**Kick-off: tilting rotary welding positioner with chuck**

Small pipe and vessel shops weld flanges and stubs by hand, crawling round the joint. They need a floor-standing positioner that grips the work, tilts it and turns it under a steady torch. We plan 300 a year.

**Work**
- Carry 250 kg with the table level, and 125 kg at any tilt. The 125 kg has its centre up to 150 mm above the bare table and 150 mm off its axis.
- Grip pipe of 50 to 250 mm outside and bores of 100 to 450 mm. With the chuck off, take M12 T-bolts to DIN 787.
- Leave an 80 mm clear bore through the turntable for purge lines.

**Motion**
- Tilt from level to upright and hold at any angle. Tilt is set once per job. If it is done by hand, 150 N at most.
- Turn endlessly, stepless from 0.3 to 2 rpm.
- Run by foot or for a set time, and start and stop the welder. The table must stop and hold when the foot lifts or the mains fail.

**Welding**
- Return 250 A without harming the machine.
- Hold a torch of 15 to 20 mm diameter, whose setting survives a change of tilt.

**Site**
- Indoors, with spatter and grinding dust. Single-phase 220 V socket. Concrete floor that takes M12 anchors.
- The level work face is at most 750 mm high, for a seated welder.
- At most 900 mm wide with the torch folded in, to pass between benches, and at most 200 kg.

**Cost:** 2,500 euros to make.

**Means:** we cut, form, weld, machine and paint metal, and cut gears. Regular suppliers do castings in iron, steel and light metal, forgings, extrusions, plastic and rubber mouldings, springs, heat treatment, plating and electronics.

# The design

### What off-centre work does to the machine

I add a fifth to the brief's loads and design for 300 kg level and 150 kg tilted.

- **Turning:** 150 kg × 9.81 × 0.15 m = 221 N m.
- **Tilting:** the table face lies 128 mm above the tilt axis, so the work's centre can stand √(278² + 150²) = 316 mm from it. That is 465 N m. With the head's own weight I allow 580 N m.

### Low enough to sit at, high enough to tip upright

The tilt axis is 477 mm up. With the table upright, the chuck's levers sweep a 339 mm radius and pass 138 mm above the floor and 122 mm from the frame's right foot. A welder's foot needs 120 mm (ISO 13854); side plates 27 mm shorter would leave it only 111 and 98 mm. Level, the table is at 605 mm, and the chuck's guides top out at 672 mm.

| Choice | Taken | Rejected, and why |
|---|---|---|
| Support | Head slung between two side frames | One-sided column: 300 kg hung 250 mm out bends it with 0.74 kN m |
| Tilt | Hand worm and toothed sector | Second gear motor: cost, for a job done once per set-up. Pinned positions: no angles between, and 580 N m on a 0.5 m bar is 1.2 kN |
| Table drive | Gear motor beside the axis, spur pair | Motor on the axis: it blocks the 80 mm bore |
| Frame | Folded 5 mm plate on tube feet | Cast iron at 12 mm wall: 2.2 times the weight per area, and patterns to pay for |
| Weld return | Brush on the table's underside | Cable clamped to the work: it winds up. Through the bearings: it pits them |

### Turning slowly round an open centre

The spindle has a 90 mm bore and runs in two sealed 110 × 170 × 28 ball bearings. A 48 V, 1,800 rpm motor with a 120:1 gearhead drives an 18-tooth pinion against a 106-tooth gear, module 2.5. This gives 1,800 / 120 / 5.89 = 2.5 rpm. The drive is rated at 300 N m on the table.

At that torque the tooth load is 300 / 0.1325 / cos 20° = 2.4 kN, and the gearhead's shaft allows 2 kN. A yoke therefore carries a second bearing above the pinion and takes over half of the load. A sheet guard and lid keep spatter off the gears. The motor has a 1 N m power-off brake, which holds 1 × 120 × 5.89 = 707 N m on the table against the work's 221, so off-centre work stays put when the mains fail.

### Holding any angle without a lock

A single-start worm of 40 mm pitch diameter drives a 92-tooth sector, so 90° takes 23 turns. Its 3.6° lead is below the friction angle of greased steel on iron, about 6°, so it holds itself.

Hand force: 580 / 92 = 6.3 N m. At about 37 % efficiency that is 17 N m, or 118 N on the 145 mm crank. Friction of 0.1 in the bushes of worm shaft and trunnions adds about 20 N, which makes 138 N.

The worm's thrust is 580 / 0.115 = 5 kN, acting 37 mm from the side plate. On a 5 mm plate that would be a twist of 186 N m. One iron bracket therefore carries the worm and a bush for the trunnion, and the force closes within it. A screw in a groove of the sector stops the tilt at both ends.

### Gripping pipe and flange with one chuck

A hand-turned scroll moves three stepped jaws 12.7 mm a turn. Their noses close on outside diameters up to 296 mm, and their steps open in bores from 75 to 510 mm. Serrations across the jaws keep the work from being pulled out, but would leave its turning to friction alone. So a groove 3 mm wide runs along the middle of each gripping face, and sets two edges against the pipe. Three M12 screws release the chuck and uncover three T-slots.

### Keeping torch and current where they belong

The torch post is bolted to the tilting head, so it follows the tilt. Sleeves, a rack and a swivel set the torch. The post stands 100 mm outside the levers' sweep, which leaves room for a hand (ISO 13854); 25 mm would do only for a finger.

The 25 × 32 mm brush is rated at 300 A. An insulating plate separates it from the head. The control box stands on plastic spacers and mains never leave it, so no welding current can return through the protective earth. The box stands flat beside the left plate. Turned edge-on, it would make the machine 916 mm wide.

### Making 300 a year

This volume pays for patterns and wax tools, but hardly for die-casting or press tools.

| Pieces | Material | Process and what it asks |
|---|---|---|
| Feet | S235 tube | Sawn, mitred |
| Side plates, head channel, covers | S235, DC01 | Laser, press brake; one bend radius per sheet |
| Bearing boss, trunnions | S355 | Turned, welded in |
| Tie rods, table | S235 | Turned; the table's slots milled |
| Spindle, sector, worm bracket | Ductile iron GJS-600 | Sand-cast, machined; draft, and stock on working faces |
| Chuck body | Cast iron | Sand-cast, turned, milled |
| Table gear and its pinion, worm, scroll, jaws | 42CrMo4 | Cut, then nitrided, which distorts less than quenching |
| Bushes | Bronze CuSn12 | Turned, pressed in |
| Torch sleeves, elbow, clamp, knobs | Aluminium A356 | Investment-cast; bores, seats and slits machined |
| Post, arm | S235 tube | Ground, chromed |
| Box; facia; spacers | DC01; ABS; acetal | Punched and bent; laser; turned |
| Brush insulator, holder | G10, 6061 | Milled |
| Speed board | FR4 | Etched and assembled outside |

**Bought:** gear motor with brake, bearings, handwheel, brush set, power supply, timer, switches, foot switch and fasteners.

### Building from the head outwards

1. Weld the side frames and the head. Bolt the worm bracket to the right frame.
2. Fit the motor. Lower the spindle, with gear and upper bearing, into the warmed boss. Add lower bearing and locknut, then pinion and yoke.
3. Add cover, sector, brush and guard.
4. Close both frames over the trunnions and tighten the tie rods.
5. Fit worm, shaft and stop screw, then table and chuck.
6. Add torch stand, handwheel and wired box.

### Check against the brief

| Target | Verdict |
|---|---|
| 250 kg level | To be tested; designed for 300 kg |
| 125 kg tilted | To be tested; designed for 150 kg, on floor anchors only |
| Pipe 50–250, bores 100–450 mm | Sizes met: up to 296 outside, 75–510 inside; 50 mm pipe can't take full torque; grip on oily pipe to be tested size by size |
| M12 T-bolts | Met: three 14 mm slots |
| 80 mm bore | Met: 90 mm |
| Level to upright, any angle | Range met: 0–90°; holding under load to be tested |
| 150 N by hand | To be tested; about 138 N worked out, if greased |
| 0.3–2 rpm | Top met: 2.5 rpm; slow end to be tested |
| Foot and timed run, welder contact, stop and hold | Provided; to be tested with the speed board |
| 250 A return | Brush rated 300 A; heating to be tested |
| Torch 15–20 mm, follows tilt | Size met: 12 to 31 mm with the wing nut fully on its stud; the joints' grip while tilting to be tested |
| Spatter and dust | Gears covered; worm and scroll open, to be tested |
| 220 V single phase | Met: 250 W |
| Face at most 750 mm | Met: 672 mm, and 748 mm over the jaws |
| 900 mm wide | Met: 774 mm |
| 200 kg | About 175 kg by the pieces' volumes; to be weighed |
| 300 a year | Processes chosen for it |
| 2,500 euros | Not costed, which has to be done before release; hand tilt, folded frames and bought drive parts serve it |

**Weak spots I accept, but for three that stay open: the chuck's slip limit, the levers' room for a hand and the emergency stop**

- Two tie rods pass little twist, so the right frame takes nearly the whole tilting moment. Without four M12 anchors the machine may carry work only when level.
- With the chuck on, the 150 mm height limit leaves 90 mm above the chuck's face.
- Smooth, oily pipe can slip before full torque, so heavy off-centre work belongs on the bare table. As slipping work can swing into the welder, the torque at which oily pipe slips has to be tested size by size and the limit marked on the chuck. The grooves along the jaws may mark the pipe more. 50 mm pipe won't hold full torque even with them: that pulls at its skin with 221 / 0.025 = 8.8 kN, while two hands with 250 N each, 0.32 m out on the levers, close all three jaws with about 160 / (0.181 × 0.15) = 5.9 kN, taking 0.15 for the greased spiral's friction and slope. So the chuck needs a stronger closing drive, such as a geared key, unless the buyer, who has yet to be asked, takes a lower limit for small pipe.
- The levers leave a hand its 100 mm at the post, but not at the frame, the box and the handwheel. With the table upright they pass 60 mm in front of the side plates and 62 mm in front of the panel's inner edge, but only 45 mm in front of the visor above it, and their circle ends 11 mm from the power switch. With the table level they pass 76 mm above the side plates' rear corners, and 45 mm above the handwheel's grip when that is at the top. These places have to be fenced off or given the 100 mm, and the power switch has to move away from the levers.
- There is no separate emergency stop, so this need is missed. The foot switch stops only a run by foot; a timed run is cut short at the power switch. A latching emergency stop within the welder's reach must halt table and welder in both modes. The panel is no place for it: it ends 420 mm above the floor, and with the table upright the levers turn 62 mm in front of its inner edge. A higher place clear of the levers has to be worked out, with a lead of its own, and a circuit that cuts the supply as the power switch does while the mains stay within the box. The model below lacks this stop and the levers' room for a hand, and can't be released until both are in, the chuck has its stronger drive or an agreed lower limit, and the cost is worked out.
- The torch's height is set by hand on a plain post.

design.py (build123d, millimetres) builds the pieces and their assembly, and ends with product, the parts list, where each made piece names the folder of its shop programs. Its other words: bodies: what moves as one, the first standing still; joins: how the copies of a body hold; joints: a tree, each at 0 in the pose drawn; after: joints that move first; stops: copies that meet at the end of a range; couples: gears, screws, belts and cables; cables: drawn only; order: each copy with the way it comes from, and how far; show: about six seconds of the product at work; along: threaded on before the wire is fixed; carries: the load of its use; yearly: how many are made in a year; spec: the ratings, loads, sizes and flows of such a product; drives: what moves each axis; tools: tool points with their payload; harnesses: wires and cables with their ends, holds and runs, cut to length. Part 1 of 5:

FILE: design.py
"""Tilting rotary welding positioner, 300 kg, with a 500 mm lever chuck and a torch stand."""
from math import acos, asin, atan2, ceil, cos, degrees, floor, hypot, pi, radians, sin, sqrt, tan

from build123d import *


# ---- Standard parts: coarse pitch; head diameter, key; bore, outside, thickness; flats, height
PITCH = {3: 0.5, 4: 0.7, 5: 0.8, 6: 1, 8: 1.25, 10: 1.5, 12: 1.75}
CLEAR = {3: 3.4, 4: 4.5, 5: 5.5, 6: 6.6, 8: 9, 10: 11, 12: 13.5}
CAP_HEAD = {4: (7, 3), 5: (8.5, 4), 6: (10, 5), 8: (13, 6), 10: (16, 8), 12: (18, 10)}  # ISO 4762
BUTTON_HEAD = {8: (14, 4.4, 5)}  # ISO 7380
PAN_HEAD = {3: (5.6, 2.4), 4: (8, 3.1), 6: (12, 4.6)}  # ISO 7045
WASHER = {4: (4.3, 9, 0.8), 6: (6.4, 12, 1.6), 8: (8.4, 16, 1.6), 10: (10.5, 20, 2)}  # ISO 7089
WIDE_WASHER = {6: (6.4, 18, 1.6), 8: (8.4, 28, 4)}  # ISO 7093; a hardened one for shaft ends
SPRING_WASHER = {6: (6.1, 9.9, 1.6), 8: (8.1, 12.7, 2)}  # DIN 7980, pressed flat
NUT = {3: (5.5, 2.4), 4: (7, 3.2), 8: (13, 6.8)}  # ISO 4032
INSERT_NUT = {6: (10, 7)}  # ISO 7040
KEY_W, KEY_L, KEY_SINK, KEY_RISE = 6, 28, 3.5, 2.8  # DIN 6885, for shafts of 18 to 22
NIPPLE_THREAD_L, NIPPLE_HEAD = 5.5, [(4, 0), (4, 2.4), (9, 2.4), (10.5, 3.25), (11.5, 3.25), (14, 2), (14, 0)]  # DIN 71412, M6
RUN_PLAY, END_PLAY, PRESS, WELD_GAP = 0.05, 0.2, 0.04, 0.2
DRAFT, CAST_STOCK, SHOULDER_R = 1.5, 2.5, 0.8
EDGE_R = 0.3  # brushed onto the cut edges of pieces that are too large to tumble

# ---- Main axes
RIGHT, LEFT, REAR, FRONT, UP, DOWN = (1, 0, 0), (-1, 0, 0), (0, 1, 0), (0, -1, 0), (0, 0, 1), (0, 0, -1)
PIVOT_Z = 477  # tilt axis, along x at y = 0; with the table upright, the levers leave 120 for a foot, ISO 13854
AXIS_X = 20  # table axis
TILT_RANGE = 90
TILT_NM, TABLE_NM = 580, 220  # 150 kg on the tilted table, 150 above it and 150 off its axis; the tilt also bears the head's own weight

# ---- Frame
FOOT_X, FOOT_Y, FOOT_L = 250, 35, 640
FOOT_W, FOOT_WALL, FOOT_R, FOOT_MITRE, FOOT_EDGE_R = 60, 4, 6, 47, 0.2
FOOT_RUN = FOOT_W * tan(radians(FOOT_MITRE))
PAD_L, PAD_W, PAD_T = 54, 58, 4
ANCHOR_D = 13  # for M12 floor anchors, which the tilted rating needs
ANCHOR_Y = (FOOT_L - PAD_L) / 2
FOOT_TOP = PAD_T + FOOT_W
SIDE_X, SIDE_T, SIDE_BEND_R, SIDE_FLANGE = 240, 5, 5, 25
SIDE_FRONT_Y, SIDE_FRONT_LEAN, SIDE_FRONT_TOP = 24, 14.5, 489
SIDE_REAR_Y, SIDE_REAR_LEAN, SIDE_TOP = 279.5, 15.5, 543
SIDE_BROW_Y, SIDE_BROW_R, SIDE_EAR_R = -24, 30, 10
SIDE_KNEE, SIDE_KNEE_R = 1, 2.5  # the brow runs smoothly into the flanges' ends
BEAD_LEG = 5
TIE_D, TIE_YS, TIE_Z = 22, (48, 207), 124
PIVOT_D, PIVOT_T = 98, 15
PIVOT_SPIGOT_D, PIVOT_SPIGOT_L, PIVOT_PCD = 60, 9, 84
PIVOT_BUSH_D, PIVOT_BUSH_FLANGE_D, PIVOT_BUSH_FLANGE_T = 46, 54, 3
PIVOT_PRESS, PIVOT_EASE = 0.06, 0.15  # the bore closes by the press, and leaves play for the welded frames
PIVOT_CAP_D, PIVOT_CAP_T = 80, 2
OIL_HOLE_D = 5
OIL_WAY_D, OIL_GROOVE_W, OIL_GROOVE = 3, 4, 0.6  # in the bushes
TIE_THREAD_L, END_THREAD_L, PIVOT_THREAD_L = 22, 16, 9
JOURNAL_D, TRUNNION_D = 40, 52
COLLAR_D, COLLAR_T = 70, 10
SHOULDER_X = SIDE_X + SIDE_T - PIVOT_SPIGOT_L - PIVOT_BUSH_FLANGE_T - END_PLAY
JOURNAL_END_X = SIDE_X + SIDE_T + PIVOT_T + END_PLAY

# ---- Tilting head
HEAD_LEFT, HEAD_RIGHT, HEAD_W = -210, 180, 240
HEAD_TOP, HEAD_SEAM, HEAD_BOTTOM = 537, 453, 414
HEAD_T, HEAD_BEND_R = 8, 8
END_T = 10
FLOOR_LEFT, FLOOR_T = -40, 6
COVER_NOTCH_L, COVER_NOTCH_W, COVER_NOTCH_H, COVER_SEAM = 6, 12, 11, 0.5
COVER_T, COVER_SCREW_Y, COVER_THREAD_L, COVER_MOTOR_D, COVER_BORE = 2, 70, 12, 102, 96
END_BOTTOM = HEAD_BOTTOM + COVER_T - PIVOT_Z
END_XS = (HEAD_LEFT + END_T / 2, HEAD_RIGHT - END_T / 2)
MOUNT_DX, MOUNT_DZ, MOUNT_Z = 122, 48, 488  # four M8 in the front and in the rear wall
BOSS_D, BOSS_BORE, BOSS_TOP, BOSS_BOTTOM = 190, 158, 543, 447
BEARING_BORE, BEARING_D, BEARING_W, BEARING_RING_D, BEARING_R = 110, 170, 28, 129, 2  # 6022
BEARING_FIT = 0.02  # N7 in the boss, m5 and k5 on the spindle
LOCKNUT_D, LOCKNUT_T, LOCKNUT_FACE_D, LOCKNUT_SLOT_W, LOCKNUT_SLOT = 145, 19, 133, 14, 6  # KM 22, M110 x 2
TAB_WASHER_D, TAB_WASHER_T, TONGUE_W, TONGUE_R, LOCK_TAB_W, LOCK_TABS = 154, 1.75, 14, 50.5, 12, 17  # MB 22, DIN 5406
BEARING_GAP, BEARING_SPACER_D, BEARING_SPACER_BORE = BOSS_TOP - BOSS_BOTTOM - 2 * BEARING_W, 122, 110.2

# ---- Table and its drive
TABLE_D, TABLE_T, TABLE_TOP = 500, 15, 605
TABLE_Z = TABLE_TOP - TABLE_T
THROUGH_BORE = 90
TABLE_RINGS, RING_W, RING_DEPTH = (100, 150, 200), 2, 0.5
TABLE_PCD, FLANGE_SINK_D, FLANGE_SINK = 220, 15, 9  # counterbores for ISO 4762 M8
REGISTER_D, REGISTER_H, REGISTER_GROOVE_W, REGISTER_GROOVE = 250, 3, 6, 3.5  # centres the chuck
SLOT_W, SLOT_HEAD_W, SLOT_HEAD_H, SLOT_FROM, SLOT_TO, SLOT_ANGLES = 14, 23, 9, 140, 190, (60, 180, 300)  # for DIN 787 M12 T-bolts
FLANGE_D, FLANGE_T, GEAR_PCD, GEAR_SEAT_D = 250, 15, 180, 124
SERVICE_HOLE_D = 17  # through flange and gear: turned over the inner motor screw, it lets key and screw pass
SPIGOT_D, SPIGOT_H, RECESS_H, SPINDLE_BOTTOM = 110, 4, 4.5, 424
SPINDLE_PITCH, SPINDLE_THREAD_L, RELIEF_D, RELIEF_W = 2, 22, 107, 5
TONGUE_SLOT_W, TONGUE_SLOT_R, TONGUE_SLOT_L = TONGUE_W + END_PLAY, TONGUE_R - 0.5, BOSS_BOTTOM - SPINDLE_BOTTOM
UNDERCUT_D, UNDERCUT_W = 109.4, 3  # run-out for the grinding wheel
NECK_Z = (BOSS_TOP + BOSS_BOTTOM) / 2 - TABLE_Z
SPINDLE_NECK = [(BEARING_BORE / 2 + rise, NECK_Z + end * (BEARING_GAP / 2 + 4 * rise)) for end, rise in ((-1, 0.5), (-1, -0.5), (1, -0.5), (1, 0.5))]  # its slopes lead the bearing on
GEAR_M, GEAR_TEETH, GEAR_W, GEAR_BACKLASH = 2.5, 106, 25, 0.12
PINION_TEETH, PINION_SHIFT, PINION_BORE, PINION_W, PINION_Z, PINION_ANGLE = 18, 0.4, 22, 35, 540, 167  # the gear is shifted as far the other way
GEAR_Z = TABLE_Z - FLANGE_T - GEAR_W
GEAR_CENTRES = GEAR_M * (GEAR_TEETH + PINION_TEETH) / 2
OUTBOARD_BORE, OUTBOARD_D, OUTBOARD_W, OUTBOARD_RING_D, OUTBOARD_SEAL_D, OUTBOARD_R = 35, 47, 7, 38.5, 44, 0.3  # 61807 above the pinion, k5 and H7
HUB_SHOULDER_D, HUB_SHOULDER, HUB_BORE, HUB_RELIEF_D, HUB_RELIEF_W = 38, 1, 29, 34.6, 1
HUB_SEAT_D, HUB_SEAT_Z = OUTBOARD_BORE + BEARING_FIT / 2, PINION_W + HUB_SHOULDER
HUB_TOP = HUB_SEAT_Z + OUTBOARD_W
YOKE_R, YOKE_H, YOKE_CORNER_R, YOKE_SPAN, YOKE_FILLET, YOKE_LIP, YOKE_SINK_D, YOKE_SINK = 28, 48, 9, 58, 2, 1.5, 11, 9
YOKE_ARCH, YOKE_HOLES = PINION_Z + HUB_SEAT_Z - HEAD_TOP, (14, 84)
GEARHEAD_W, GEARHEAD_L, GEARHEAD_PCD, GEARHEAD_OFFSET, GEARHEAD_PILOT, GEARHEAD_JOURNAL = 110, 86, 120, 20, 48, 25
GEARHEAD_RATIO, GEARHEAD_NM, MOTOR_RPM, MOTOR_VOLTS, MOTOR_AMPS, BRAKE_AMPS = 120, 70, 1800, 48, 5, 0.15
MOTOR_D, MOTOR_CAP_L, MOTOR_RIM_D, MOTOR_RIM_H = 90, 34, 92, 2
BRAKE_D, BRAKE_L, MOTOR_L = 96, 24, 85  # the brake lies between gearhead and motor, within the head
MOTOR_SEAT_W, MOTOR_SEAT_R, MOTOR_SEAT_T = GEARHEAD_W + 1, 8, 7  # milled into the channel's underside
MOTOR_FACE_Z = HEAD_TOP - MOTOR_SEAT_T
MOTOR_CAP_Z = MOTOR_FACE_Z - GEARHEAD_L - BRAKE_L - MOTOR_L
GROMMET_Z, GROMMET_REACH, COVER_SLOT_W = 355, 50, 16
GUARD_R, GUARD_NOSE_R, GUARD_T, GUARD_H, GUARD_NOTCH_W, GUARD_NOTCH_H = 153, 50, 1.5, 49, 24, 13
GUARD_TANGENT = degrees(acos((GUARD_R - GUARD_NOSE_R) / GEAR_CENTRES))
GUARD_FLOOR_Y, GUARD_FLOOR_W, LID_PLAY = 100, 190, 2
NOZZLE_ANGLE, NOZZLE_D, NOZZLE_L, NOZZLE_HEAD_D, NOZZLE_HEAD = 105, 10, 17, 14, 9  # it ends 2 short of the gear's teeth
TAB_L, TAB_W, TAB_T, TAB_HOLE, TAB_ANGLE = 22, 22, 2, 13, 32

# ---- Tilt drive
WORM_M, SECTOR_TEETH, SECTOR_W = 2.5, 92, 28
WORM_D, SECTOR_BACKLASH = 40, 0.2
WORM_X, WORM_SLOPE = 203, 16
WORM_LEAD_ANGLE = degrees(asin(WORM_M / WORM_D))
WORM_LEAD = pi * WORM_M / cos(radians(WORM_LEAD_ANGLE))
SECTOR_R = SECTOR_TEETH * WORM_LEAD / (2 * pi)
WORM_CENTRES = SECTOR_R + WORM_D / 2
SECTOR_GAPS, GAP_STEP = 48, 360 / SECTOR_TEETH
SECTOR_RIM_R, THROAT_R = SECTOR_R + 1.6 * WORM_M, WORM_D / 2 - WORM_M
WORM_TIP_D, WORM_ROOT_D = WORM_D + 2 * WORM_M, WORM_D - 2.5 * WORM_M
WORM_THREAD_L, WORM_RAMP, WORM_HUB_D, WORM_PIN_AT, WORM_PIN_D, WORM_PIN_L = 58, 8, 33.5, 34.5, 6, 32
SECTOR_RISE = 5
SECTOR_HUB_D, SECTOR_FILLET, SECTOR_PCD, SECTOR_SEAT, SECTOR_SINK_D = 110, 12, 82, 20, 18
SECTOR_PIN_D, SECTOR_PIN_L, WELD_ROOM = 10, 40, 6
SECTOR_BACK = HEAD_RIGHT - WORM_X
STOP_R, STOP_ANGLE, STOP_D, STOP_L, STOP_GROOVE, STOP_GROOVE_W = 80, WORM_SLOPE - 90, 16, 38, 12, 18
STOP_THREAD, STOP_PITCH, STOP_THREAD_L, STOP_NECK_D, STOP_NECK_L, STOP_FLATS, STOP_HEAD = 20, 1.5, 25, 17.7, 4, 27, 9
STOP_SLACK = degrees((STOP_GROOVE_W - STOP_D) / 2 / STOP_R)
STOP_ARC = (STOP_ANGLE - TILT_RANGE + STOP_SLACK, STOP_ANGLE - TILT_RANGE / 2, STOP_ANGLE - STOP_SLACK)
SHAFT_D, SHAFT_FLANGE_D = 20, 28
SHAFT_BUSH_D, SHAFT_FLANGE_T, NIPPLE_X = 25, 1.5, 5
BLOCK_H, BLOCK_NOSE, BLOCK_BACK, BLOCK_AT, BLOCK_CHAMFER = 42, 18, SIDE_X - WORM_X, 59, 5
BLOCK_T, BLOCK_SCREW_PITCH, BLOCK_THREAD_L = 25, 24, 16
WEB_T, WEB_EYE_R, WEB_SPREAD, WEB_FILLET, STOP_Y, NIPPLE_SEAT = 20, 54, 12, 4, STOP_R - WORM_CENTRES, BLOCK_H / 2 + 0.6
BAY_L, BAY_W, BAY_R, BAY_FLOOR = 2 * BLOCK_AT - BLOCK_T, 76, 11, WORM_TIP_D / 2 + 1.5  # milled for the worm
EYE_BUSH_L, EYE_EASE, EYE_SINK_D, EYE_SINK = 12, 0.08, 11, 7
THRUST_D, THRUST_WASHER_T, THRUST_CAGE_T = 35, 1, 2  # AS and AXK 2035, DIN 5405
WORM_L = BAY_L - 2 * (THRUST_CAGE_T + 2 * THRUST_WASHER_T) - END_PLAY
WHEEL_D, WHEEL_RIM, WHEEL_BORE, WHEEL_HUB_D, WHEEL_HUB_L, WHEEL_DISH, WHEEL_AT = 315, 24, 18, 50, 36, 36, 165
WHEEL_SCREW, WHEEL_WASHER = 6, (6.6, 22, 2)  # DIN 332 D for this shaft, which leaves 2.5 under the keyway; ISO 7094
SHAFT_FROM, SHAFT_TO, CENTRE_D = -BLOCK_AT - BLOCK_T / 2 - SHAFT_FLANGE_T, WHEEL_AT + WHEEL_HUB_L - 0.5, 4

# ---- Chuck: heights above the table
CHUCK_D, CHUCK_BORE, CHUCK_H, CHUCK_RIM_Z, CHUCK_PCD = 500, 240, 60, 33, 280
CHUCK_FOOT_D, CHUCK_HUB_D, SCROLL_PLAY = 320, 350, 0.2
CHUCK_SINK_D, CHUCK_SINK, CHUCK_SINK_CHAMFER, CHUCK_CHAMFER = 20, 13, 0.5, 1
GUIDE_W, GUIDE_H, GUIDE_LEAN, GUIDE_FILLET = 60, 7, 8, 3
JAW_ANGLES = (60, 180, 300)
JAW_W, JAW_NECK, JAW_GROOVE, GUIDE_NECK = 26, 18, (50, 59), 19
JAW_NOSE, JAW_NOSE_TOP, JAW_BROW, JAW_LAND, JAW_BEVEL, JAW_CHAMFER = 63, 136, 5, 10, 30, 1
JAW_STEPS = ((96, 143), (171, 104.5), (248, 73))  # outer radius and top of each step
JAW_TOP, JAW_TAIL = JAW_STEPS[0][1], JAW_STEPS[-1][0]
SERRATION, SERRATION_DEPTH, NOSE_SERRATIONS, NOSE_SERRATION_Z, CROWN_R, CROWN_SINK = 8, 2.2, 11, 49, 80, 0.1
TWIST_GROOVE = 1.5  # depth and half width of the groove along each gripping face; it runs out into the lowest serration
JAW_GRIPS = [(JAW_NOSE, -1, NOSE_SERRATION_Z, NOSE_SERRATIONS)]  # radius, the way it faces, its lowest serration, their number
JAW_GRIPS += [(r, 1, low + SERRATION_DEPTH, round((top - low) / SERRATION)) for (r, top), (_, low) in zip(JAW_STEPS, JAW_STEPS[1:])]
JAW_TREADS = [(near, far, top) for near, (far, top) in zip([JAW_NOSE] + [r for r, _ in JAW_STEPS], JAW_STEPS)]
JAW_IN, JAW_OUT = 60, 85  # in until the noses meet, out to the last tooth
SCROLL_D, SCROLL_Z, SCROLL_FACE, SPIRAL_TOP = 456, 23, 40.5, 45
SPIRAL_PITCH, SPIRAL_R, SPIRAL_W, JAW_TOOTH_W = 12.7, 181, 6, 6.5
SPIRAL_FROM, SPIRAL_TO = -210, 1230  # degrees; it runs out into the bore, so that closed jaws stay in mesh
SPIRAL_H, JAW_SOLE, TOOTH_CROWN = SPIRAL_TOP - SCROLL_FACE, SPIRAL_TOP + 0.5, 0.7
POCKET_R, POCKET_TOP = SCROLL_D / 2 + 2, SPIRAL_TOP + 0.1
RETAINER_D, RETAINER_T, RETAINER_PCD, RETAINER_THREAD_L = 376, 6, 335, 12
RETAINER_TOP = SCROLL_Z - 0.1
SCROLL_NIPPLE_ANGLE, SCROLL_NIPPLE_TURN = 44, 1.5
LEVER_W, LEVER_T, LEVER_R, LEVER_TO, LEVER_ANGLE = 30, 8, 14, 339, -1
LEVER_FROM, LEVER_SCREW_RS, LEVER_THREAD_L, LEVER_SLOT_W, LEVER_SINK = 190, (201, 219), 10, LEVER_W + 0.3, 2
LEVER_CORE_L = LEVER_THREAD_L + 2 * PITCH[8]  # the drill's point stays under the spiral's floor
LEVER_Z = SCROLL_Z + LEVER_SINK - LEVER_T

# ---- Earth brush
INSULATOR_X, INSULATOR_Z, INSULATOR_W, INSULATOR_H, INSULATOR_T = -152, 536, 76, 62, 5
BRUSH_X, BRUSH_W, BRUSH_T, BRUSH_L, BRUSH_BEVEL = -151, 32, 25, 62, 5
INSULATOR_SCREWS = [(BRUSH_X + side * 27.5, 514) for side in (-1, 1)]  # their washers stay 14 from what carries the welding current
HOLDER_Z, HOLDER_H, HOLDER_WALL, HOLDER_BACK = 536, 30, 2.5, 6.5
HOLDER_SCREW_PITCH, BRUSH_PLAY, HOLDER_CORNER_R = 18, 0.2, 4.5
SEAT_Z, SEAT_W, SEAT_T, SEAT_LIP, SEAT_LIP_FRONT, SEAT_LEG_W = 496, 26, 1.5, 12, 5, 14
BRUSH_Y = -HEAD_W / 2 - INSULATOR_T - SEAT_T - HOLDER_BACK - BRUSH_T / 2
BRUSH_Z = TABLE_Z - BRUSH_L
SPRING_D, SPRING_WIRE, SPRING_COILS, SPRING_FREE, SPRING_CAP_T = 20, 1.3, 6, 74, 7  # it presses the brush on with 28 N, and with 18 N when 15 are worn off
SPRING_L = BRUSH_Z - SPRING_CAP_T - SEAT_Z
LEAD_D, LUG_Z = 7, 429
LEAD_ROOT = (12, 6.5)  # within the brush's section, so that the leads follow it into the holder as it wears

# ---- Torch stand
POST_X, POST_Y, POST_TOP, POST_TURN = 39, 454, 1107, 21  # levers and jaws pass it with 100 for a hand, ISO 13854
POST_D, ARM_D, TUBE_WALL, SLIDE_PLAY = 30, 28, 5, 0.08  # the play is before plating
BRACKET_W, BRACKET_H, BRACKET_T = 150, 70, 10
BEAM_W, BEAM_H, BEAM_WALL, BEAM_R = 30, 50, 3, 5
SOCKET_L, SOCKET_W, SOCKET_H, SOCKET_OFFSET, SOCKET_DEPTH, SOCKET_DRAIN_D, SOCKET_SCREW_ZS = 60, 50, 70, -8, 50, 20, (-5, 22)
BEAM_X = POST_X + SOCKET_OFFSET - (SOCKET_L + BEAM_W) / 2  # beside the socket, which leaves 45 for the knuckles round the handwheel's grip
BEAM_L, SOCKET_Z = POST_Y + SOCKET_W / 2 - HEAD_W / 2 - BRACKET_T, MOUNT_Z + (SOCKET_H - BEAM_H) / 2
POST_BOTTOM = SOCKET_Z + SOCKET_H / 2 - SOCKET_DEPTH
ARM_Z, ARM_YAW, ARM_TAIL, ELBOW_AT = 923, -2, 165, 265
RACK_M, RACK_W, RACK_SEAT, RACK_HOLE_D = 1, 8, 13, 4.2
FEED_TEETH, FEED_SHIFT, FEED_BACKLASH, FEED_W, FEED_SHAFT_D, FEED_FLAT, FEED_FLAT_W = 12, 0.3, 0.08, 9.6, 8, 1, 6
RACK_TIP = RACK_SEAT + RACK_W
FEED_X = -(RACK_TIP - RACK_M + RACK_M * (FEED_TEETH / 2 + FEED_SHIFT))
RACK_SCREWS, RACK_OVER, RACK_PLAIN = (-135, 155), 8, 10  # from the sleeve's middle; their heads stop the slide
RACK_FROM, RACK_TO = RACK_SCREWS[0] - RACK_OVER, RACK_SCREWS[1] + RACK_OVER
RACK_PITCH, FLAT_FROM = pi * RACK_M, RACK_FROM - 2
RACK_GAPS = [k * RACK_PITCH for k in range(ceil((RACK_SCREWS[0] + RACK_PLAIN) / RACK_PITCH), floor((RACK_SCREWS[1] - RACK_PLAIN) / RACK_PITCH) + 1)]
SLEEVE_L, SLIT, BLEND_R, CORNER_R, PINCH_INSET, PINCH_Z = 50, 1.5, 2, 1, 6, 19
POST_SLEEVE_D, POST_RIB, POST_RIB_W, BAND_D, BAND_W = 38, 32, 14, 39, 20
ARM_SLEEVE_D, ARM_RIB, ARM_RIB_W, CUFF_D, CUFF_W = 36, 34, 16, 41, 10
POST_PINCH, ARM_PINCH = ([(PINCH_INSET - rib, side * PINCH_Z) for side in (-1, 1)] for rib in (POST_RIB, ARM_RIB))
BINDER_X, BINDER_BOSS_D, BINDER_BOSS_FROM, BINDER_BOSS_TO, BINDER_KNOB_AT = -21, 20, -14, 12, 11
BINDER_COLLAR_D, BINDER_COLLAR_T, SPOT_FACE_D, KNURL_L = 13, 3, 18, 10
BINDER_L = BINDER_BOSS_TO + WASHER[8][2] - BINDER_BOSS_FROM
FEED_BOSS_D, FEED_BOSS_FROM, FEED_BOSS_TO, FEED_BUSH_D, FEED_BUSH_L = 20, -14, 16, 15, 11
FEED_FLOOR = -FEED_W / 2 - END_PLAY
KNOB_AT, KNOB_SCREW_AT, FEED_SHAFT_END = 16.2, 4, 34
BINDER_KNOB, REACH_KNOB = (52, 2), (41, 22)  # diameter, neck
KNOB_HUB_D, KNOB_RIM_H, KNOB_DOME, KNOB_WALL, KNOB_LOBES, FLUTE_DEPTH, KNOB_RIB_T = 16, 13, 2, 4.5, 6, 1.5, 3
KNOB_BORE, KNOB_BORE_L = FEED_SHAFT_D, FEED_SHAFT_END - KNOB_AT + 1.2
KNUCKLE_D, KNUCKLE_T, KNUCKLE_REACH, KNUCKLE_ANGLE, ARM_OFFSET = 30, 15, 36, -51, 34
KNUCKLE_LUG_W, KNUCKLE_FACE_D, KNUCKLE_PAD, KNUCKLE_BORE = 22, 29, 0.5, 10.1
CONE_D, CONE_H, CONE_ANGLE, CONE_SEAT = 26, 6, 30, 6.5  # between the knuckle's halves; it doubles their grip
LOCK_COLLAR_D, LOCK_COLLAR_T, LOCK_HEAD_D, LOCK_HEAD_L, LOCK_PIN_AT, LOCK_HANDLE_L, LOCK_BALL_D = 18, 4, 12, 24, 19, 37, 16
LOCK_L, LOCK_PIN_D, LOCK_SLOT_W, LOCK_SLOT_L, LOCK_ROD_D, LOCK_TONGUE_T, LOCK_TONGUE_L = 2 * KNUCKLE_T + 1, 3, 4, 12, 8, 3.8, 14
LOCK_THREAD_L = 25  # 20 are in the arm sleeve when the cone seats; the rest is for run-out, preload and wear
BALL_SEAT, BALL_THREAD_L = 7, 6  # DIN 319, M4
ELBOW_D, ELBOW_L, ELBOW_SOCKET, ELBOW_SEAT, ELBOW_WALL = 38, 36, 40, 18, 3.5
ELBOW_SOCKET_D, ELBOW_PIN_D, ELBOW_PIN_Y, EAR_D, EAR_X, EAR_R, EAR_L, EAR_ANGLE = 35, 5, 30, 14, -5, 22, 24, 45
SWIVEL_PIN_D, SWIVEL_HOLE_D, SWIVEL_THREAD_L, SWIVEL_COLLAR_T, SWIVEL_END = 12, 12.5, 13, 6, (ELBOW_L + END_PLAY) / 2
SPIGOT_CONE = (26, 32)
CLAMP_X, CLAMP_T, CLAMP_L, CLAMP_H = -70, 14, 80, 30
CLAMP_GAP, CLAMP_JAW_T, CLAMP_HUMP, CLAMP_HUMP_W, CLAMP_BOLT_Y, CLAMP_VEE, CLAMP_NOTCH = 0.5, 19, 28, 34, 30, 9, 5
FORK_L, FORK_W, FORK_PIN_D = 21, 10, 8
WING_SCREW_L, WING_NUT_H, STUD_L, EYE_BOLT_L = 20, 9, 70, 60
SPIGOT_SCREWS, SPIGOT_SINK_D, SPIGOT_SINK, SPIGOT_THREAD_L = ((-8, 0), (8, 0)), 10, 10, 10  # beside the vee's root
CLAMP_PIN_X = CLAMP_X - CLAMP_GAP - CLAMP_JAW_T / 2

# ---- Control box: sizes from its lower front corner on the machine's side
BOX_X, BOX_Y, BOX_Z = -290, -82, 183
BOX_W, BOX_D, BOX_H, BOX_T, BOX_LIP, BOX_TAB_Y = 117, 259, 237, 1.2, 22, 26
VISOR, FACIA_T, BOX_COVER_T = 18, 1, 2
SPACER_D, SPACER_L, SPACER_YS, SPACER_ZS = 18, -BOX_X - SIDE_X - SIDE_T, (5, 119), (385, 259)
LOUVRE_L, LOUVRE_W, LOUVRE_H, LOUVRE_R, LOUVRE_PITCH, LOUVRE_ROWS, LOUVRE_COLUMNS, LOUVRE_Z = 74, 13, 4.5, 4, 17, 9, 106, 49
LOUVRE_THINNING = 0.7  # their ends are drawn thinner
LOUVRES = [(BOX_D / 2 + side * LOUVRE_COLUMNS / 2, LOUVRE_Z + k * LOUVRE_PITCH) for side in (-1, 1) for k in range(LOUVRE_ROWS)]  # their open edges
SIDE_SCREWS = [(y, z) for inset, z in ((BOX_LIP / 2, 213), (BOX_TAB_Y, 12)) for y in (inset, BOX_D - inset)]
TOP_SCREWS = ((-9, 22), (-9, BOX_D - 22))
GRIP_Y, GRIP_L, GRIP_W, GRIP_H, GRIP_HOLES, GRIP_FLOOR = 121, 137, 26, 38, 117, 12
GRIP_SPAN, GRIP_T, GRIP_CROWN_R, GRIP_TOE, GRIP_WALL, GRIP_POCKET_L = 90, 8, 36, 16, 2.5, 18
PANEL_X, PANEL_PITCH, PANEL_ROWS = -BOX_W / 2, 31.5, (198.5, 156.5)
LAMP_AT, RESET_AT = (PANEL_X - PANEL_PITCH, PANEL_ROWS[0]), (PANEL_X, PANEL_ROWS[0])
TOGGLES = {"power": (PANEL_X + PANEL_PITCH, PANEL_ROWS[0]), "mode": (PANEL_X - PANEL_PITCH, PANEL_ROWS[1]),
           "link": (PANEL_X, PANEL_ROWS[1]), "direction": (PANEL_X + PANEL_PITCH, PANEL_ROWS[1])}
DIAL_AT, TIMER_AT = (PANEL_X, 111), (PANEL_X, 42)
DEVICE_D, POT_D, TOGGLE_PIVOT, TOGGLE_THROW = 12, 8, 7, 10
TOGGLE_BUSH_H, TOGGLE_L, DEVICE_WASHER = 9, 18, (12.2, 16.5, 0.6)
POT_SHAFT_D, POT_SCREW_AT, POT_PEG_D, POT_PEG_X = 6, 9, 3, -10  # the peg keeps it from turning in the panel
TIMER_W, TIMER_CUTOUT = 48, 45  # IEC 61554
DIAL_SWEEP, DIAL_TICKS, DIAL_R, TICK_L = 300, 21, 17.5, 5
REAR_SOCKETS = {"motor": (-88, 150), "pedal": (-88, 70), "welder": (-88, 110)}  # 16 mm circular sockets
SOCKET_PINS = {"motor": 5, "pedal": 2, "welder": 4}
GLAND_AT, BREAKER_AT, REAR_D, PLUG_L, BREAKER_L = (-34, 75), (-58, 200), 16, 38, 32
BOARD_AT, BOARD_L, BOARD_W, BOARD_T, BOARD_R, BOARD_LIFT = (-68, 160), 110, 80, 1.6, 2, 10
BOARD_HOLE_D, BOARD_INSET, STANDOFF_D = 3.2, 5, 4.2
BOARD_HOLES = [(i * (BOARD_L / 2 - BOARD_INSET), j * (BOARD_W / 2 - BOARD_INSET)) for i in (-1, 1) for j in (-1, 1)]
TRIMMER_AT, TRIMMER_HOLE_D, TRIMMER_PORT_D = (-4, 14), 3.2, 4  # load compensation, set from below with the box shut
STRIP_AT, STRIP_HOLES, STRIP_H, TERMINAL_PITCH, EARTH_AT, TOOTHED_WASHER = (-34, 236), 36, 10, 9.5, (-84, 238), (4.3, 8, 0.5)
COVER_STUD_AT, COVER_STUD_L = (-92, 222), 8
SUPPLY_AT, SUPPLY_W, SUPPLY_L, SUPPLY_H, SUPPLY_HOLES, SUPPLY_STEP = (144, 147), 99, 165, 44, (50, 120), (16, 24)
SUPPLY_TERMINALS = [(k * TERMINAL_PITCH, (SUPPLY_STEP[0] - SUPPLY_L) / 2) for k in (3, 2, 1, 0, -1, -2, -3)]  # L, N, PE, -, -, +, +
DUMP_AT, DUMP_OHMS, DUMP_L, DUMP_W, DUMP_FOOT_T = (-48, 137), 10, 50, 14, 2  # braking resistor
DUMP_HOLES, DUMP_LUGS = [(-10.7, -19.8), (10.7, 19.8)], [(0, -33), (0, 33)]
RELAY_AT, RELAY_L, RELAY_W, RELAY_H, RELAY_FLANGE_L, RELAY_FLANGE_T = (68, 216), 29.5, 14, 30.5, 45, 2
RELAY_HOLES, RELAY_COIL, RELAY_CONTACT = [(0, -19), (0, 19)], [(-4, -11), (4, -11)], [(0, 3), (0, 11)]
TOGGLE_DEPTH, TIMER_DEPTH, POT_DEPTH, REAR_DEPTH, LUG_L = 22, 72, 14, 12, 6
TOGGLE_LUGS, TIMER_LUGS = [(x, y) for x in (-5, 5) for y in (9, 0, -9)], [(x, y) for y in (6, -6) for x in (-10, 0, 10)]
TWO_LUGS, POT_LUGS, BREAKER_LUGS = [(-3, 0), (3, 0)], [(-5, -8), (0, -8), (5, -8)], [(0, -8), (0, 8)]
BRIDGE_L, BRIDGE_W, BRIDGE_H, COLLAR_THREAD, COLLAR_H = 20, 5, 3.5, 3, 1.1
BRIDGES = {(217, 135): UP, (217, 55): UP, (165, 20): REAR, (70, 55): UP, (70, 165): UP}  # for the mains loom's ties

# ---- Foot switch
PEDAL_X, PEDAL_Y, PEDAL_YAW = -128, -163, -3
PEDAL_W, PEDAL_L, PEDAL_H, PEDAL_HINGE_Y, PEDAL_HINGE_Z, PEDAL_SWING = 66, 112, 28, 26, 14, 5
CORD_D, CORD_Z = 5, 10

# ---- Mains cord, 3 x 0.75, and motor cable, 4 x 0.75
CABLE_D, MOTOR_CABLE_D, MAINS_PLUG_D, MAINS_PLUG_AT = 5.7, 6.5, 37, (-292, 420)


# ======== Features that many pieces share

def polar(r, angle):
    return r * cos(radians(angle)), r * sin(radians(angle))


def circle_of(pcd, count, start=0):
    return [polar(pcd / 2, start + 360 * k / count) for k in range(count)]


def corners(dx, dy, centre=(0, 0)):
    return [(centre[0] + i * dx / 2, centre[1] + j * dy / 2) for i in (-1, 1) for j in (-1, 1)]


def at_x(x):
    """Sketch plane with (y, z); extrudes toward +x."""
    return Plane.YZ.offset(x)


def at_y(y):
    """Sketch plane with (x, z); extrudes toward -y."""
    return Plane.XZ.offset(-y)


def at_z(z):
    return Plane.XY.offset(z)


def outline(plane, points):
    """A closed polygon as a sketch, whichever way round it is listed."""
    turn = sum(a[0] * b[1] - a[1] * b[0] for a, b in zip(points, points[1:] + points[:1]))
    with BuildSketch(plane) as sketch:
        Polygon(*(points if turn > 0 else points[::-1]), align=None)
    return sketch.sketch


def circles(plane, d, spots=((0, 0),), bore=0):
    with BuildSketch(plane) as sketch:
        with Locations(*spots):
            Circle(d / 2)
            if bore:
                Circle(bore / 2, mode=Mode.SUBTRACT)
    return sketch.sketch


def rectangles(plane, w, h, spots=((0, 0),), r=0):
    with BuildSketch(plane) as sketch:
        with Locations(*spots):
            RectangleRounded(w, h, r) if r else Rectangle(w, h)
    return sketch.sketch


def diamonds(plane, reach, spots):
    """Squares on their corners, for chamfers and V-grooves."""
    with BuildSketch(plane) as sketch:
        with Locations(*spots):
            RegularPolygon(reach, 4)
    return sketch.sketch


def hexagon(plane, flats):
    with BuildSketch(plane) as sketch:
        RegularPolygon(flats / 2, 6, major_radius=False)
    return sketch.sketch


def stepped(start, steps, bore=0):
    """Half section of a turned piece about z: each step is (diameter, the z where it ends)."""
    points, z = [(bore / 2, start)], start
    for d, end in steps:
        points += [(d / 2, z), (d / 2, end)]
        z = end
    return outline(Plane.XZ, points + [(bore / 2, z)])


def cut(sketch, depth, both=False):
    extrude(sketch, amount=depth, both=both, mode=Mode.SUBTRACT)


def drill(plane, d, depth, spots=((0, 0),), both=False):
    cut(circles(plane, d, spots), depth, both)


def core_d(d, pitch=None):
    return round(d - (pitch or PITCH[d]) + 0.01, 1)


def tap(plane, d, depth, spots=((0, 0),)):
    """Blind threads, with the core hole three pitches deeper."""
    drill(plane, d, depth, spots)
    drill(plane, core_d(d), depth + (3 if depth > 0 else -3) * PITCH[d], spots)


def rims(builder, d, *heights):
    """The circular edges of diameter d about z at these heights."""
    return [e for e in builder.edges().filter_by(GeomType.CIRCLE)
            if abs(e.radius - d / 2) < 1e-3 and any(abs(e.arc_center.Z - z) < 1e-3 for z in heights)]


def inside_corners(shape):
    """The sharp hollow edges of a casting."""
    def hollow(edge):
        faces, at = [face for face in shape.faces() if edge in face.edges()], edge @ 0.5
        across = faces[0].normal_at(at) - faces[-1].normal_at(at)
        return across.length > 0.5 and shape.is_inside(at + across * 0.2)

    return [edge for edge in shape.edges() if hollow(edge)]


def cut_edges(sheet, t):
    """The edges along both sides of the outline of a bent sheet without holes."""
    skins = [face for face in sheet.faces() if all(abs(edge.length - t) > 1e-3 for edge in face.edges())]
    edges = [edge for face in skins for edge in face.edges()]
    return [edge for edge in edges if edges.count(edge) == 1]


def flange(middle, out, up, length, leg, t, r):
    """A right-angle bend and its leg; middle lies on the outer face, where the bend begins."""
    plane = Plane(middle, x_dir=out, z_dir=Vector(out).cross(Vector(up)))
    with BuildSketch(plane) as section:
        with Locations((0, r + t)):
            Circle(r + t)
            Circle(r, mode=Mode.SUBTRACT)
        Rectangle(r + t, r + t, align=Align.MIN, mode=Mode.INTERSECT)
        with Locations((r, r + t)):
            Rectangle(t, leg - r - t, align=Align.MIN)
    extrude(section.sketch, amount=length / 2, both=True)


def gear_outline(plane, module, teeth, backlash, shift=0):
    """20 degree involute teeth, the first on +x."""
    pitch_r = module * teeth / 2
    base_r, root_r, tip_r = pitch_r * cos(radians(20)), pitch_r + module * (shift - 1.25), pitch_r + module * (shift + 1)
    thick = module * (pi / 2 + 2 * shift * tan(radians(20))) - backlash

    def half(r):
        a = acos(min(base_r / r, 1))
        return degrees(thick / 2 / pitch_r + tan(radians(20)) - radians(20) - tan(a) + a)

    foot_r = max(base_r, root_r)
    radii = (foot_r, (foot_r + tip_r) / 2, tip_r)
    edges = []
    for k in range(teeth):
        a, step = 360 * k / teeth, 360 / teeth
        for side in (-1, 1):
            edges.append(Edge.make_three_point_arc(*[polar(r, a + side * half(r)) for r in radii]))
            if foot_r > root_r:
                edges.append(Edge.make_line(polar(root_r, a + side * half(root_r)), polar(foot_r, a + side * half(foot_r))))
        edges.append(Edge.make_three_point_arc(*[polar(tip_r, a + side * half(tip_r)) for side in (-1, 0, 1)]))
        edges.append(Edge.make_three_point_arc(*[polar(root_r, a + b) for b in (half(root_r), step / 2, step - half(root_r))]))
    with BuildSketch(plane) as sketch:
        make_face(edges)
    return sketch.sketch


def oil_way(bore, z):
    """A ring groove in a bush, fed from +y."""
    drill(at_z(z), bore + 2 * OIL_GROOVE, OIL_GROOVE_W / 2, both=True)
    drill(Plane.XZ, OIL_WAY_D, -bore, [(0, z)])


def keyed_bore(d, length):
    drill(Plane.XY, d, length)
    cut(rectangles(Plane.XY, 2 * KEY_RISE, KEY_W, [(d / 2, 0)]), length)


def key_outline(r, z):
    """On the floor of the keyway in a shaft of that radius."""
    with BuildSketch(at_x(r - KEY_SINK)) as sketch:
        with Locations((0, z)):
            SlotOverall(KEY_L, KEY_W, rotation=90)
    return sketch.sketch


def on(point, z_dir, x_dir=None):
    """The place of a piece whose z axis points along z_dir."""
    return Plane(point, x_dir=x_dir, z_dir=z_dir).location


# ======== Places of the units
PINION_XY = (AXIS_X + polar(GEAR_CENTRES, PINION_ANGLE)[0], polar(GEAR_CENTRES, PINION_ANGLE)[1])
MOTOR_XY = (PINION_XY[0], PINION_XY[1] + GEARHEAD_OFFSET)
MOTOR_SCREWS = [(MOTOR_XY[0] + x, MOTOR_XY[1] + y) for x, y in circle_of(GEARHEAD_PCD, 4, 45)]
SERVICE_HOLE = (0, min(hypot(x - AXIS_X, y) for x, y in MOTOR_SCREWS))
TABLE_SCREWS, GEAR_SCREWS = circle_of(TABLE_PCD, 8, 22.5), circle_of(GEAR_PCD, 6)
PINION = Pos(*PINION_XY, PINION_Z) * Rot(Z=180 + 180 / PINION_TEETH + PINION_ANGLE * (1 + GEAR_TEETH / PINION_TEETH))
GUARD = Pos(AXIS_X, 0, HEAD_TOP) * Rot(Z=PINION_ANGLE)
YOKE = GUARD * Pos(GEAR_CENTRES, 0)
YOKE_SCREWS = [tuple((YOKE * Pos(*spot)).position)[:2] for spot in corners(*YOKE_HOLES)]
GUARD_NOTCH = (GUARD.inverse() * Pos(*MOTOR_SCREWS[2], HEAD_TOP)).position  # over a motor screw
TABS = (GUARD * Pos(GEAR_CENTRES + GUARD_NOSE_R, 0), Pos(AXIS_X, 0, HEAD_TOP) * Rot(Z=TAB_ANGLE) * Pos(GUARD_R, 0))
WORM = Pos(WORM_X, 0, PIVOT_Z) * Rot(X=WORM_SLOPE - 90) * Pos(0, WORM_CENTRES)  # z runs up the shaft to the handwheel
WORM_TURNED = WORM * Rot(Z=(WORM_SLOPE - 90) * SECTOR_TEETH - 90)
BLOCK_SCREWS = [tuple((WORM * Pos(0, v, s)).position)[1:] for v, s in corners(BLOCK_SCREW_PITCH, 2 * BLOCK_AT)]
EYE_SCREWS = [(y - WORM_CENTRES, z) for y, z in circle_of(PIVOT_PCD, 4, 45 - WORM_SLOPE)]  # the pivot housing's, in the worm bracket
NOZZLE = Pos(AXIS_X, 0, GEAR_Z + GEAR_W / 2) * Rot(Z=NOZZLE_ANGLE) * on((GUARD_R, 0, 0), RIGHT, UP)
GUARD_SCREWS = [tuple((tab * Pos(TAB_HOLE, 0)).position)[:2] for tab in TABS]
MOUNT_HOLES = corners(MOUNT_DX, MOUNT_DZ, (AXIS_X, MOUNT_Z - HEAD_TOP))
CHUCK = Pos(AXIS_X, 0, TABLE_TOP)
LEVER_SCREWS = [spot for r in LEVER_SCREW_RS for spot in circle_of(2 * r, 4, LEVER_ANGLE)]
SCROLL_NIPPLE = polar(SPIRAL_R + SPIRAL_PITCH * (SCROLL_NIPPLE_TURN + SCROLL_NIPPLE_ANGLE / 360), SCROLL_NIPPLE_ANGLE)  # between two turns
SLIDER = Pos(POST_X, POST_Y, ARM_Z) * Rot(Z=POST_TURN)  # z along the tube, slit toward -x, knob toward +y
BINDER = SLIDER * on((BINDER_X, BINDER_BOSS_TO + WASHER[8][2], 0), REAR, RIGHT)
KNUCKLE = Pos((SLIDER * Pos(*polar(KNUCKLE_REACH, KNUCKLE_ANGLE))).position) * Rot(Z=ARM_YAW)
ARM = KNUCKLE * on((ARM_OFFSET, 0, 0), REAR, LEFT)  # axes as for SLIDER
FEED = ARM * on((FEED_X, 0, 0), REAR, RIGHT)
LOCK = KNUCKLE * on((0, 0, -KNUCKLE_T - WASHER[10][2]), DOWN, RIGHT)
ELBOW = KNUCKLE * Pos(ARM_OFFSET, -ELBOW_AT)
SWIVEL = ELBOW * Plane.YZ.location
EAR = Rot(X=EAR_ANGLE) * on((EAR_X, EAR_L / 2, EAR_R), REAR, UP)  # the elbow's clamp screw
WING_NUT = ELBOW * on((CLAMP_X - CLAMP_GAP - CLAMP_JAW_T - WASHER[10][2], CLAMP_BOLT_Y, 0), LEFT, UP)

EYE_NUT = ELBOW * on((CLAMP_X + CLAMP_T, -CLAMP_BOLT_Y, 0), RIGHT)
INSULATOR_HOLES = {6: [(x - INSULATOR_X, z - INSULATOR_Z) for x, z in INSULATOR_SCREWS],
                   4: [(BRUSH_X + side * HOLDER_SCREW_PITCH / 2 - INSULATOR_X, HOLDER_Z + HOLDER_H / 2 - INSULATOR_Z) for side in (-1, 1)]}
BOX = Pos(BOX_X, BOX_Y, BOX_Z)
SPACERS = [(y, z) for y in SPACER_YS for z in SPACER_ZS]
FLOOR_SCREWS = [(STRIP_AT[0] + side * STRIP_HOLES / 2, STRIP_AT[1]) for side in (-1, 1)]
STRIP_SCREWS = corners(TERMINAL_PITCH, 11)
STRIP, EARTH = BOX * Pos(*STRIP_AT, BOX_T), BOX * Pos(*EARTH_AT, BOX_T)
BONDS, COVER_EARTH = EARTH * Pos(Z=TOOTHED_WASHER[2] + NUT[4][1]), BOX * on((*COVER_STUD_AT, BOX_H), DOWN)
SUPPLY = BOX * on((-BOX_T, *SUPPLY_AT), LEFT, FRONT)
DUMP = BOX * on((DUMP_AT[0], BOX_D - BOX_T, DUMP_AT[1]), FRONT, RIGHT)
RELAY = BOX * on((-BOX_T, *RELAY_AT), LEFT, UP)
GRIP_SCREWS = [(PANEL_X, GRIP_Y + side * GRIP_HOLES / 2) for side in (-1, 1)]
MAINS_PLUG = on((*MAINS_PLUG_AT, MAINS_PLUG_D / 2), REAR, RIGHT)
PEDAL = Pos(PEDAL_X, PEDAL_Y) * Rot(Z=PEDAL_YAW)


def on_panel(spot, out=0):
    return BOX * on((spot[0], -FACIA_T - out, spot[1]), FRONT, RIGHT)


def on_rear(spot, out=0):
    return BOX * on((spot[0], BOX_D + out, spot[1]), REAR, RIGHT)


# ======== Frame

def make_foot():
    with BuildPart() as foot:
        with BuildSketch(Plane.XZ):
            with Locations((0, FOOT_W / 2)):
                RectangleRounded(FOOT_W, FOOT_W, FOOT_R)
                RectangleRounded(FOOT_W - 2 * FOOT_WALL, FOOT_W - 2 * FOOT_WALL, FOOT_R - FOOT_WALL, mode=Mode.SUBTRACT)
        extrude(amount=FOOT_L / 2, both=True)
        for end in (-1, 1):
            cut(outline(Plane.YZ, [(end * FOOT_L / 2, 0), (end * FOOT_L / 2, FOOT_W), (end * (FOOT_L / 2 - FOOT_RUN), FOOT_W)]), FOOT_W, both=True)
        mitres = foot.faces().sort_by(Axis.Y)
        fillet(mitres[0].edges() + mitres[-1].edges(), FOOT_EDGE_R)
        drill(Plane.XY, ANCHOR_D, FOOT_WALL, [(0, -ANCHOR_Y), (0, ANCHOR_Y)])
    return foot.part


def make_foot_pad():
    with BuildPart() as pad:
        extrude(rectangles(Plane.XY, PAD_W, PAD_L, r=2), amount=PAD_T)
        Hole(ANCHOR_D / 2)
    return pad.part


def side_plate_blank(brushed):
    """The right-hand plate about the pivot, with the holes that both plates have; its foot stays square for the weld."""
    bend, base = SIDE_BEND_R + SIDE_T, FOOT_TOP - PIVOT_Z
    sides = ((-1, SIDE_FRONT_Y, SIDE_FRONT_LEAN, SIDE_FRONT_TOP), (1, SIDE_REAR_Y, SIDE_REAR_LEAN, SIDE_TOP))
    lines = []
    for way, y, lean, top in sides:
        start = y - way * bend / cos(radians(lean))
        lines.append(((start, base), (start - (top - FOOT_TOP) * tan(radians(lean)), top - PIVOT_Z)))
    knees = [Vector(high) - polar(way * SIDE_KNEE, lean) for (way, _, lean, _), (_, high) in zip(sides, lines)]
    brow = Vector(SIDE_BROW_Y, knees[1].Y)
    with BuildPart() as plate:
        with BuildSketch(Plane.YZ) as web:
            Polygon(lines[0][0], *lines[1], knees[1], brow, knees[0], lines[0][1], align=None)
            for corner, r in ((brow, SIDE_BROW_R), *((knee, SIDE_KNEE_R) for knee in knees)):
                fillet(web.vertices().sort_by_distance(corner)[0], r)
        extrude(amount=SIDE_T)
        for (way, _, lean, _), (low, high) in zip(sides, lines):
            along, out = Vector(0, *polar(1, 90 + lean)), Vector(0, *polar(way, lean))
            low, high = Vector(0, *low) + along * (bend * tan(radians(lean)) if way < 0 else 0), Vector(0, *high)
            flange((low + high) / 2, out, RIGHT, (high - low).length, SIDE_FLANGE, SIDE_T, SIDE_BEND_R)
            ear = high + out * (bend - SIDE_T / 2) + Vector(SIDE_FLANGE, 0, 0)
            fillet(min(plate.edges(), key=lambda e: (e.center() - ear).length), SIDE_EAR_R)
        if brushed:  # up one flange, over the brow and down the other
            fillet([edge for edge in plate.edges().group_by(Axis.X)[-1] if edge.length > SIDE_FLANGE], EDGE_R)
        drill(Plane.YZ, PIVOT_SPIGOT_D + 0.2, SIDE_T)
        drill(Plane.YZ, CLEAR[6], SIDE_T, circle_of(PIVOT_PCD, 4, 45))
        drill(Plane.YZ, CLEAR[10], SIDE_T, [(y, TIE_Z - PIVOT_Z) for y in TIE_YS])
    return plate.part


def make_right_side_plate(brushed=True):
    with BuildPart() as plate:
        add(side_plate_blank(brushed))
        drill(Plane.YZ, CLEAR[10], SIDE_T, [(y, z - PIVOT_Z) for y, z in BLOCK_SCREWS])
        drill(Plane.YZ, STOP_THREAD + 1, SIDE_T, [polar(STOP_R, STOP_ANGLE)])
    return plate.part


def make_left_side_plate(brushed=True):
    with BuildPart() as plate:
        add(side_plate_blank(brushed))
        drill(Plane.YZ, CLEAR[6], SIDE_T, [(y, z - PIVOT_Z) for y, z in SPACERS])
        mirror(about=Plane.YZ, mode=Mode.REPLACE)
    return plate.part


def make_right_weld_bead():
    """The fillet along the side plate's inner face and round both flanges; z = 0 is the foot's top."""
    bend = SIDE_BEND_R + SIDE_T
    faces = [(y - z * tan(radians(lean)), z) for y, lean, zs in ((SIDE_FRONT_Y, SIDE_FRONT_LEAN, (bend, -bend)), (SIDE_REAR_Y, SIDE_REAR_LEAN, (-bend, bend))) for z in zs]
    with BuildPart() as plate:
        extrude(outline(Plane.YZ, faces), amount=SIDE_FLANGE + BEAD_LEG)
        fillet(plate.edges().group_by(Axis.X)[0].filter_by(Axis.Y, reverse=True), bend)
    with BuildPart() as bead:
        extrude(rectangles(Plane.XY, 2 * (SIDE_FLANGE + BEAD_LEG), SIDE_REAR_Y - SIDE_FRONT_Y + 2 * BEAD_LEG, [(SIDE_FLANGE, (SIDE_FRONT_Y + SIDE_REAR_Y) / 2)], bend + BEAD_LEG), amount=BEAD_LEG, both=True)
        fillet(bead.edges().group_by(Axis.Z)[-1], 1.4 * BEAD_LEG)
        split(bisect_by=Plane.XY)
        split(bisect_by=at_x(SIDE_FLANGE), keep=Keep.BOTTOM)
        add(plate.part, mode=Mode.SUBTRACT)
    return bead.part


def make_left_weld_bead():
    with BuildPart() as bead:
        add(make_right_weld_bead())
        mirror(about=Plane.YZ, mode=Mode.REPLACE)
    return bead.part


def make_tie_rod():
    with BuildPart() as rod:
        Cylinder(TIE_D / 2, 2 * SIDE_X)
        chamfer(rims(rod, TIE_D, -SIDE_X, SIDE_X), 0.5)
        for end in (-1, 1):
            tap(at_z(end * SIDE_X), 10, -end * TIE_THREAD_L)
    return rod.part


def make_pivot_housing():
    spigot = PIVOT_SPIGOT_D - RUN_PLAY
    with BuildPart() as housing:
        revolve(stepped(-PIVOT_SPIGOT_L, [(spigot, 0), (PIVOT_D, PIVOT_T)], PIVOT_BUSH_D))
        chamfer(rims(housing, PIVOT_D, PIVOT_T) + rims(housing, spigot, -PIVOT_SPIGOT_L) + rims(housing, PIVOT_BUSH_D, -PIVOT_SPIGOT_L), 1)
        tap(Plane.XY, 6, PIVOT_THREAD_L, circle_of(PIVOT_PCD, 4, 45))
        drill(at_y(PIVOT_D / 2), OIL_HOLE_D, PIVOT_D / 2, [(0, PIVOT_T / 2)])
    return housing.part


def make_pivot_bush():
    back, seat, bore = -PIVOT_SPIGOT_L - PIVOT_BUSH_FLANGE_T, PIVOT_BUSH_D + PIVOT_PRESS, JOURNAL_D + PIVOT_EASE
    with BuildPart() as bush:
        revolve(stepped(back, [(PIVOT_BUSH_FLANGE_D, -PIVOT_SPIGOT_L), (seat, PIVOT_T)], bore))
        chamfer(rims(bush, seat, PIVOT_T) + rims(bush, bore, back), SHOULDER_R)
        oil_way(JOURNAL_D, PIVOT_T / 2)
    return bush.part


def make_pivot_cap():
    with BuildPart() as cap:
        extrude(circles(Plane.XY, PIVOT_CAP_D, bore=CLEAR[8]), amount=PIVOT_CAP_T)
    return cap.part


# ======== Tilting head

def head_channel_blank(brushed=True):
    bend, length, middle = HEAD_BEND_R + HEAD_T, HEAD_RIGHT - HEAD_LEFT, (HEAD_LEFT + HEAD_RIGHT) / 2
    with BuildPart() as channel:
        extrude(rectangles(Plane.XY, length, HEAD_W - 2 * bend, [(middle, 0)]), amount=-HEAD_T)
        for side in (-1, 1):
            flange((middle, side * (HEAD_W / 2 - bend), 0), (0, side, 0), DOWN, length, HEAD_TOP - HEAD_SEAM, HEAD_T, HEAD_BEND_R)
        if brushed:
            fillet(cut_edges(channel, HEAD_T), EDGE_R)
        drill(Plane.XY, BOSS_D + WELD_GAP, -HEAD_T, [(AXIS_X, 0)])
    return channel.part


def make_head_channel():
    with BuildPart() as channel:
        add(head_channel_blank())
        cut(rectangles(at_z(-MOTOR_SEAT_T), MOTOR_SEAT_W, MOTOR_SEAT_W, [MOTOR_XY], MOTOR_SEAT_R), -HEAD_T)
        drill(Plane.XY, GEARHEAD_PILOT, -HEAD_T, [PINION_XY])
        drill(Plane.XY, CLEAR[8], -HEAD_T, MOTOR_SCREWS)
        drill(Plane.XY, 6, -HEAD_T, GUARD_SCREWS + YOKE_SCREWS)
        drill(Plane.XZ, 8, HEAD_W / 2, MOUNT_HOLES, both=True)
        drill(Plane.XZ, 6, HEAD_W / 2, [(x, z - HEAD_TOP) for x, z in INSULATOR_SCREWS])
    return channel.part
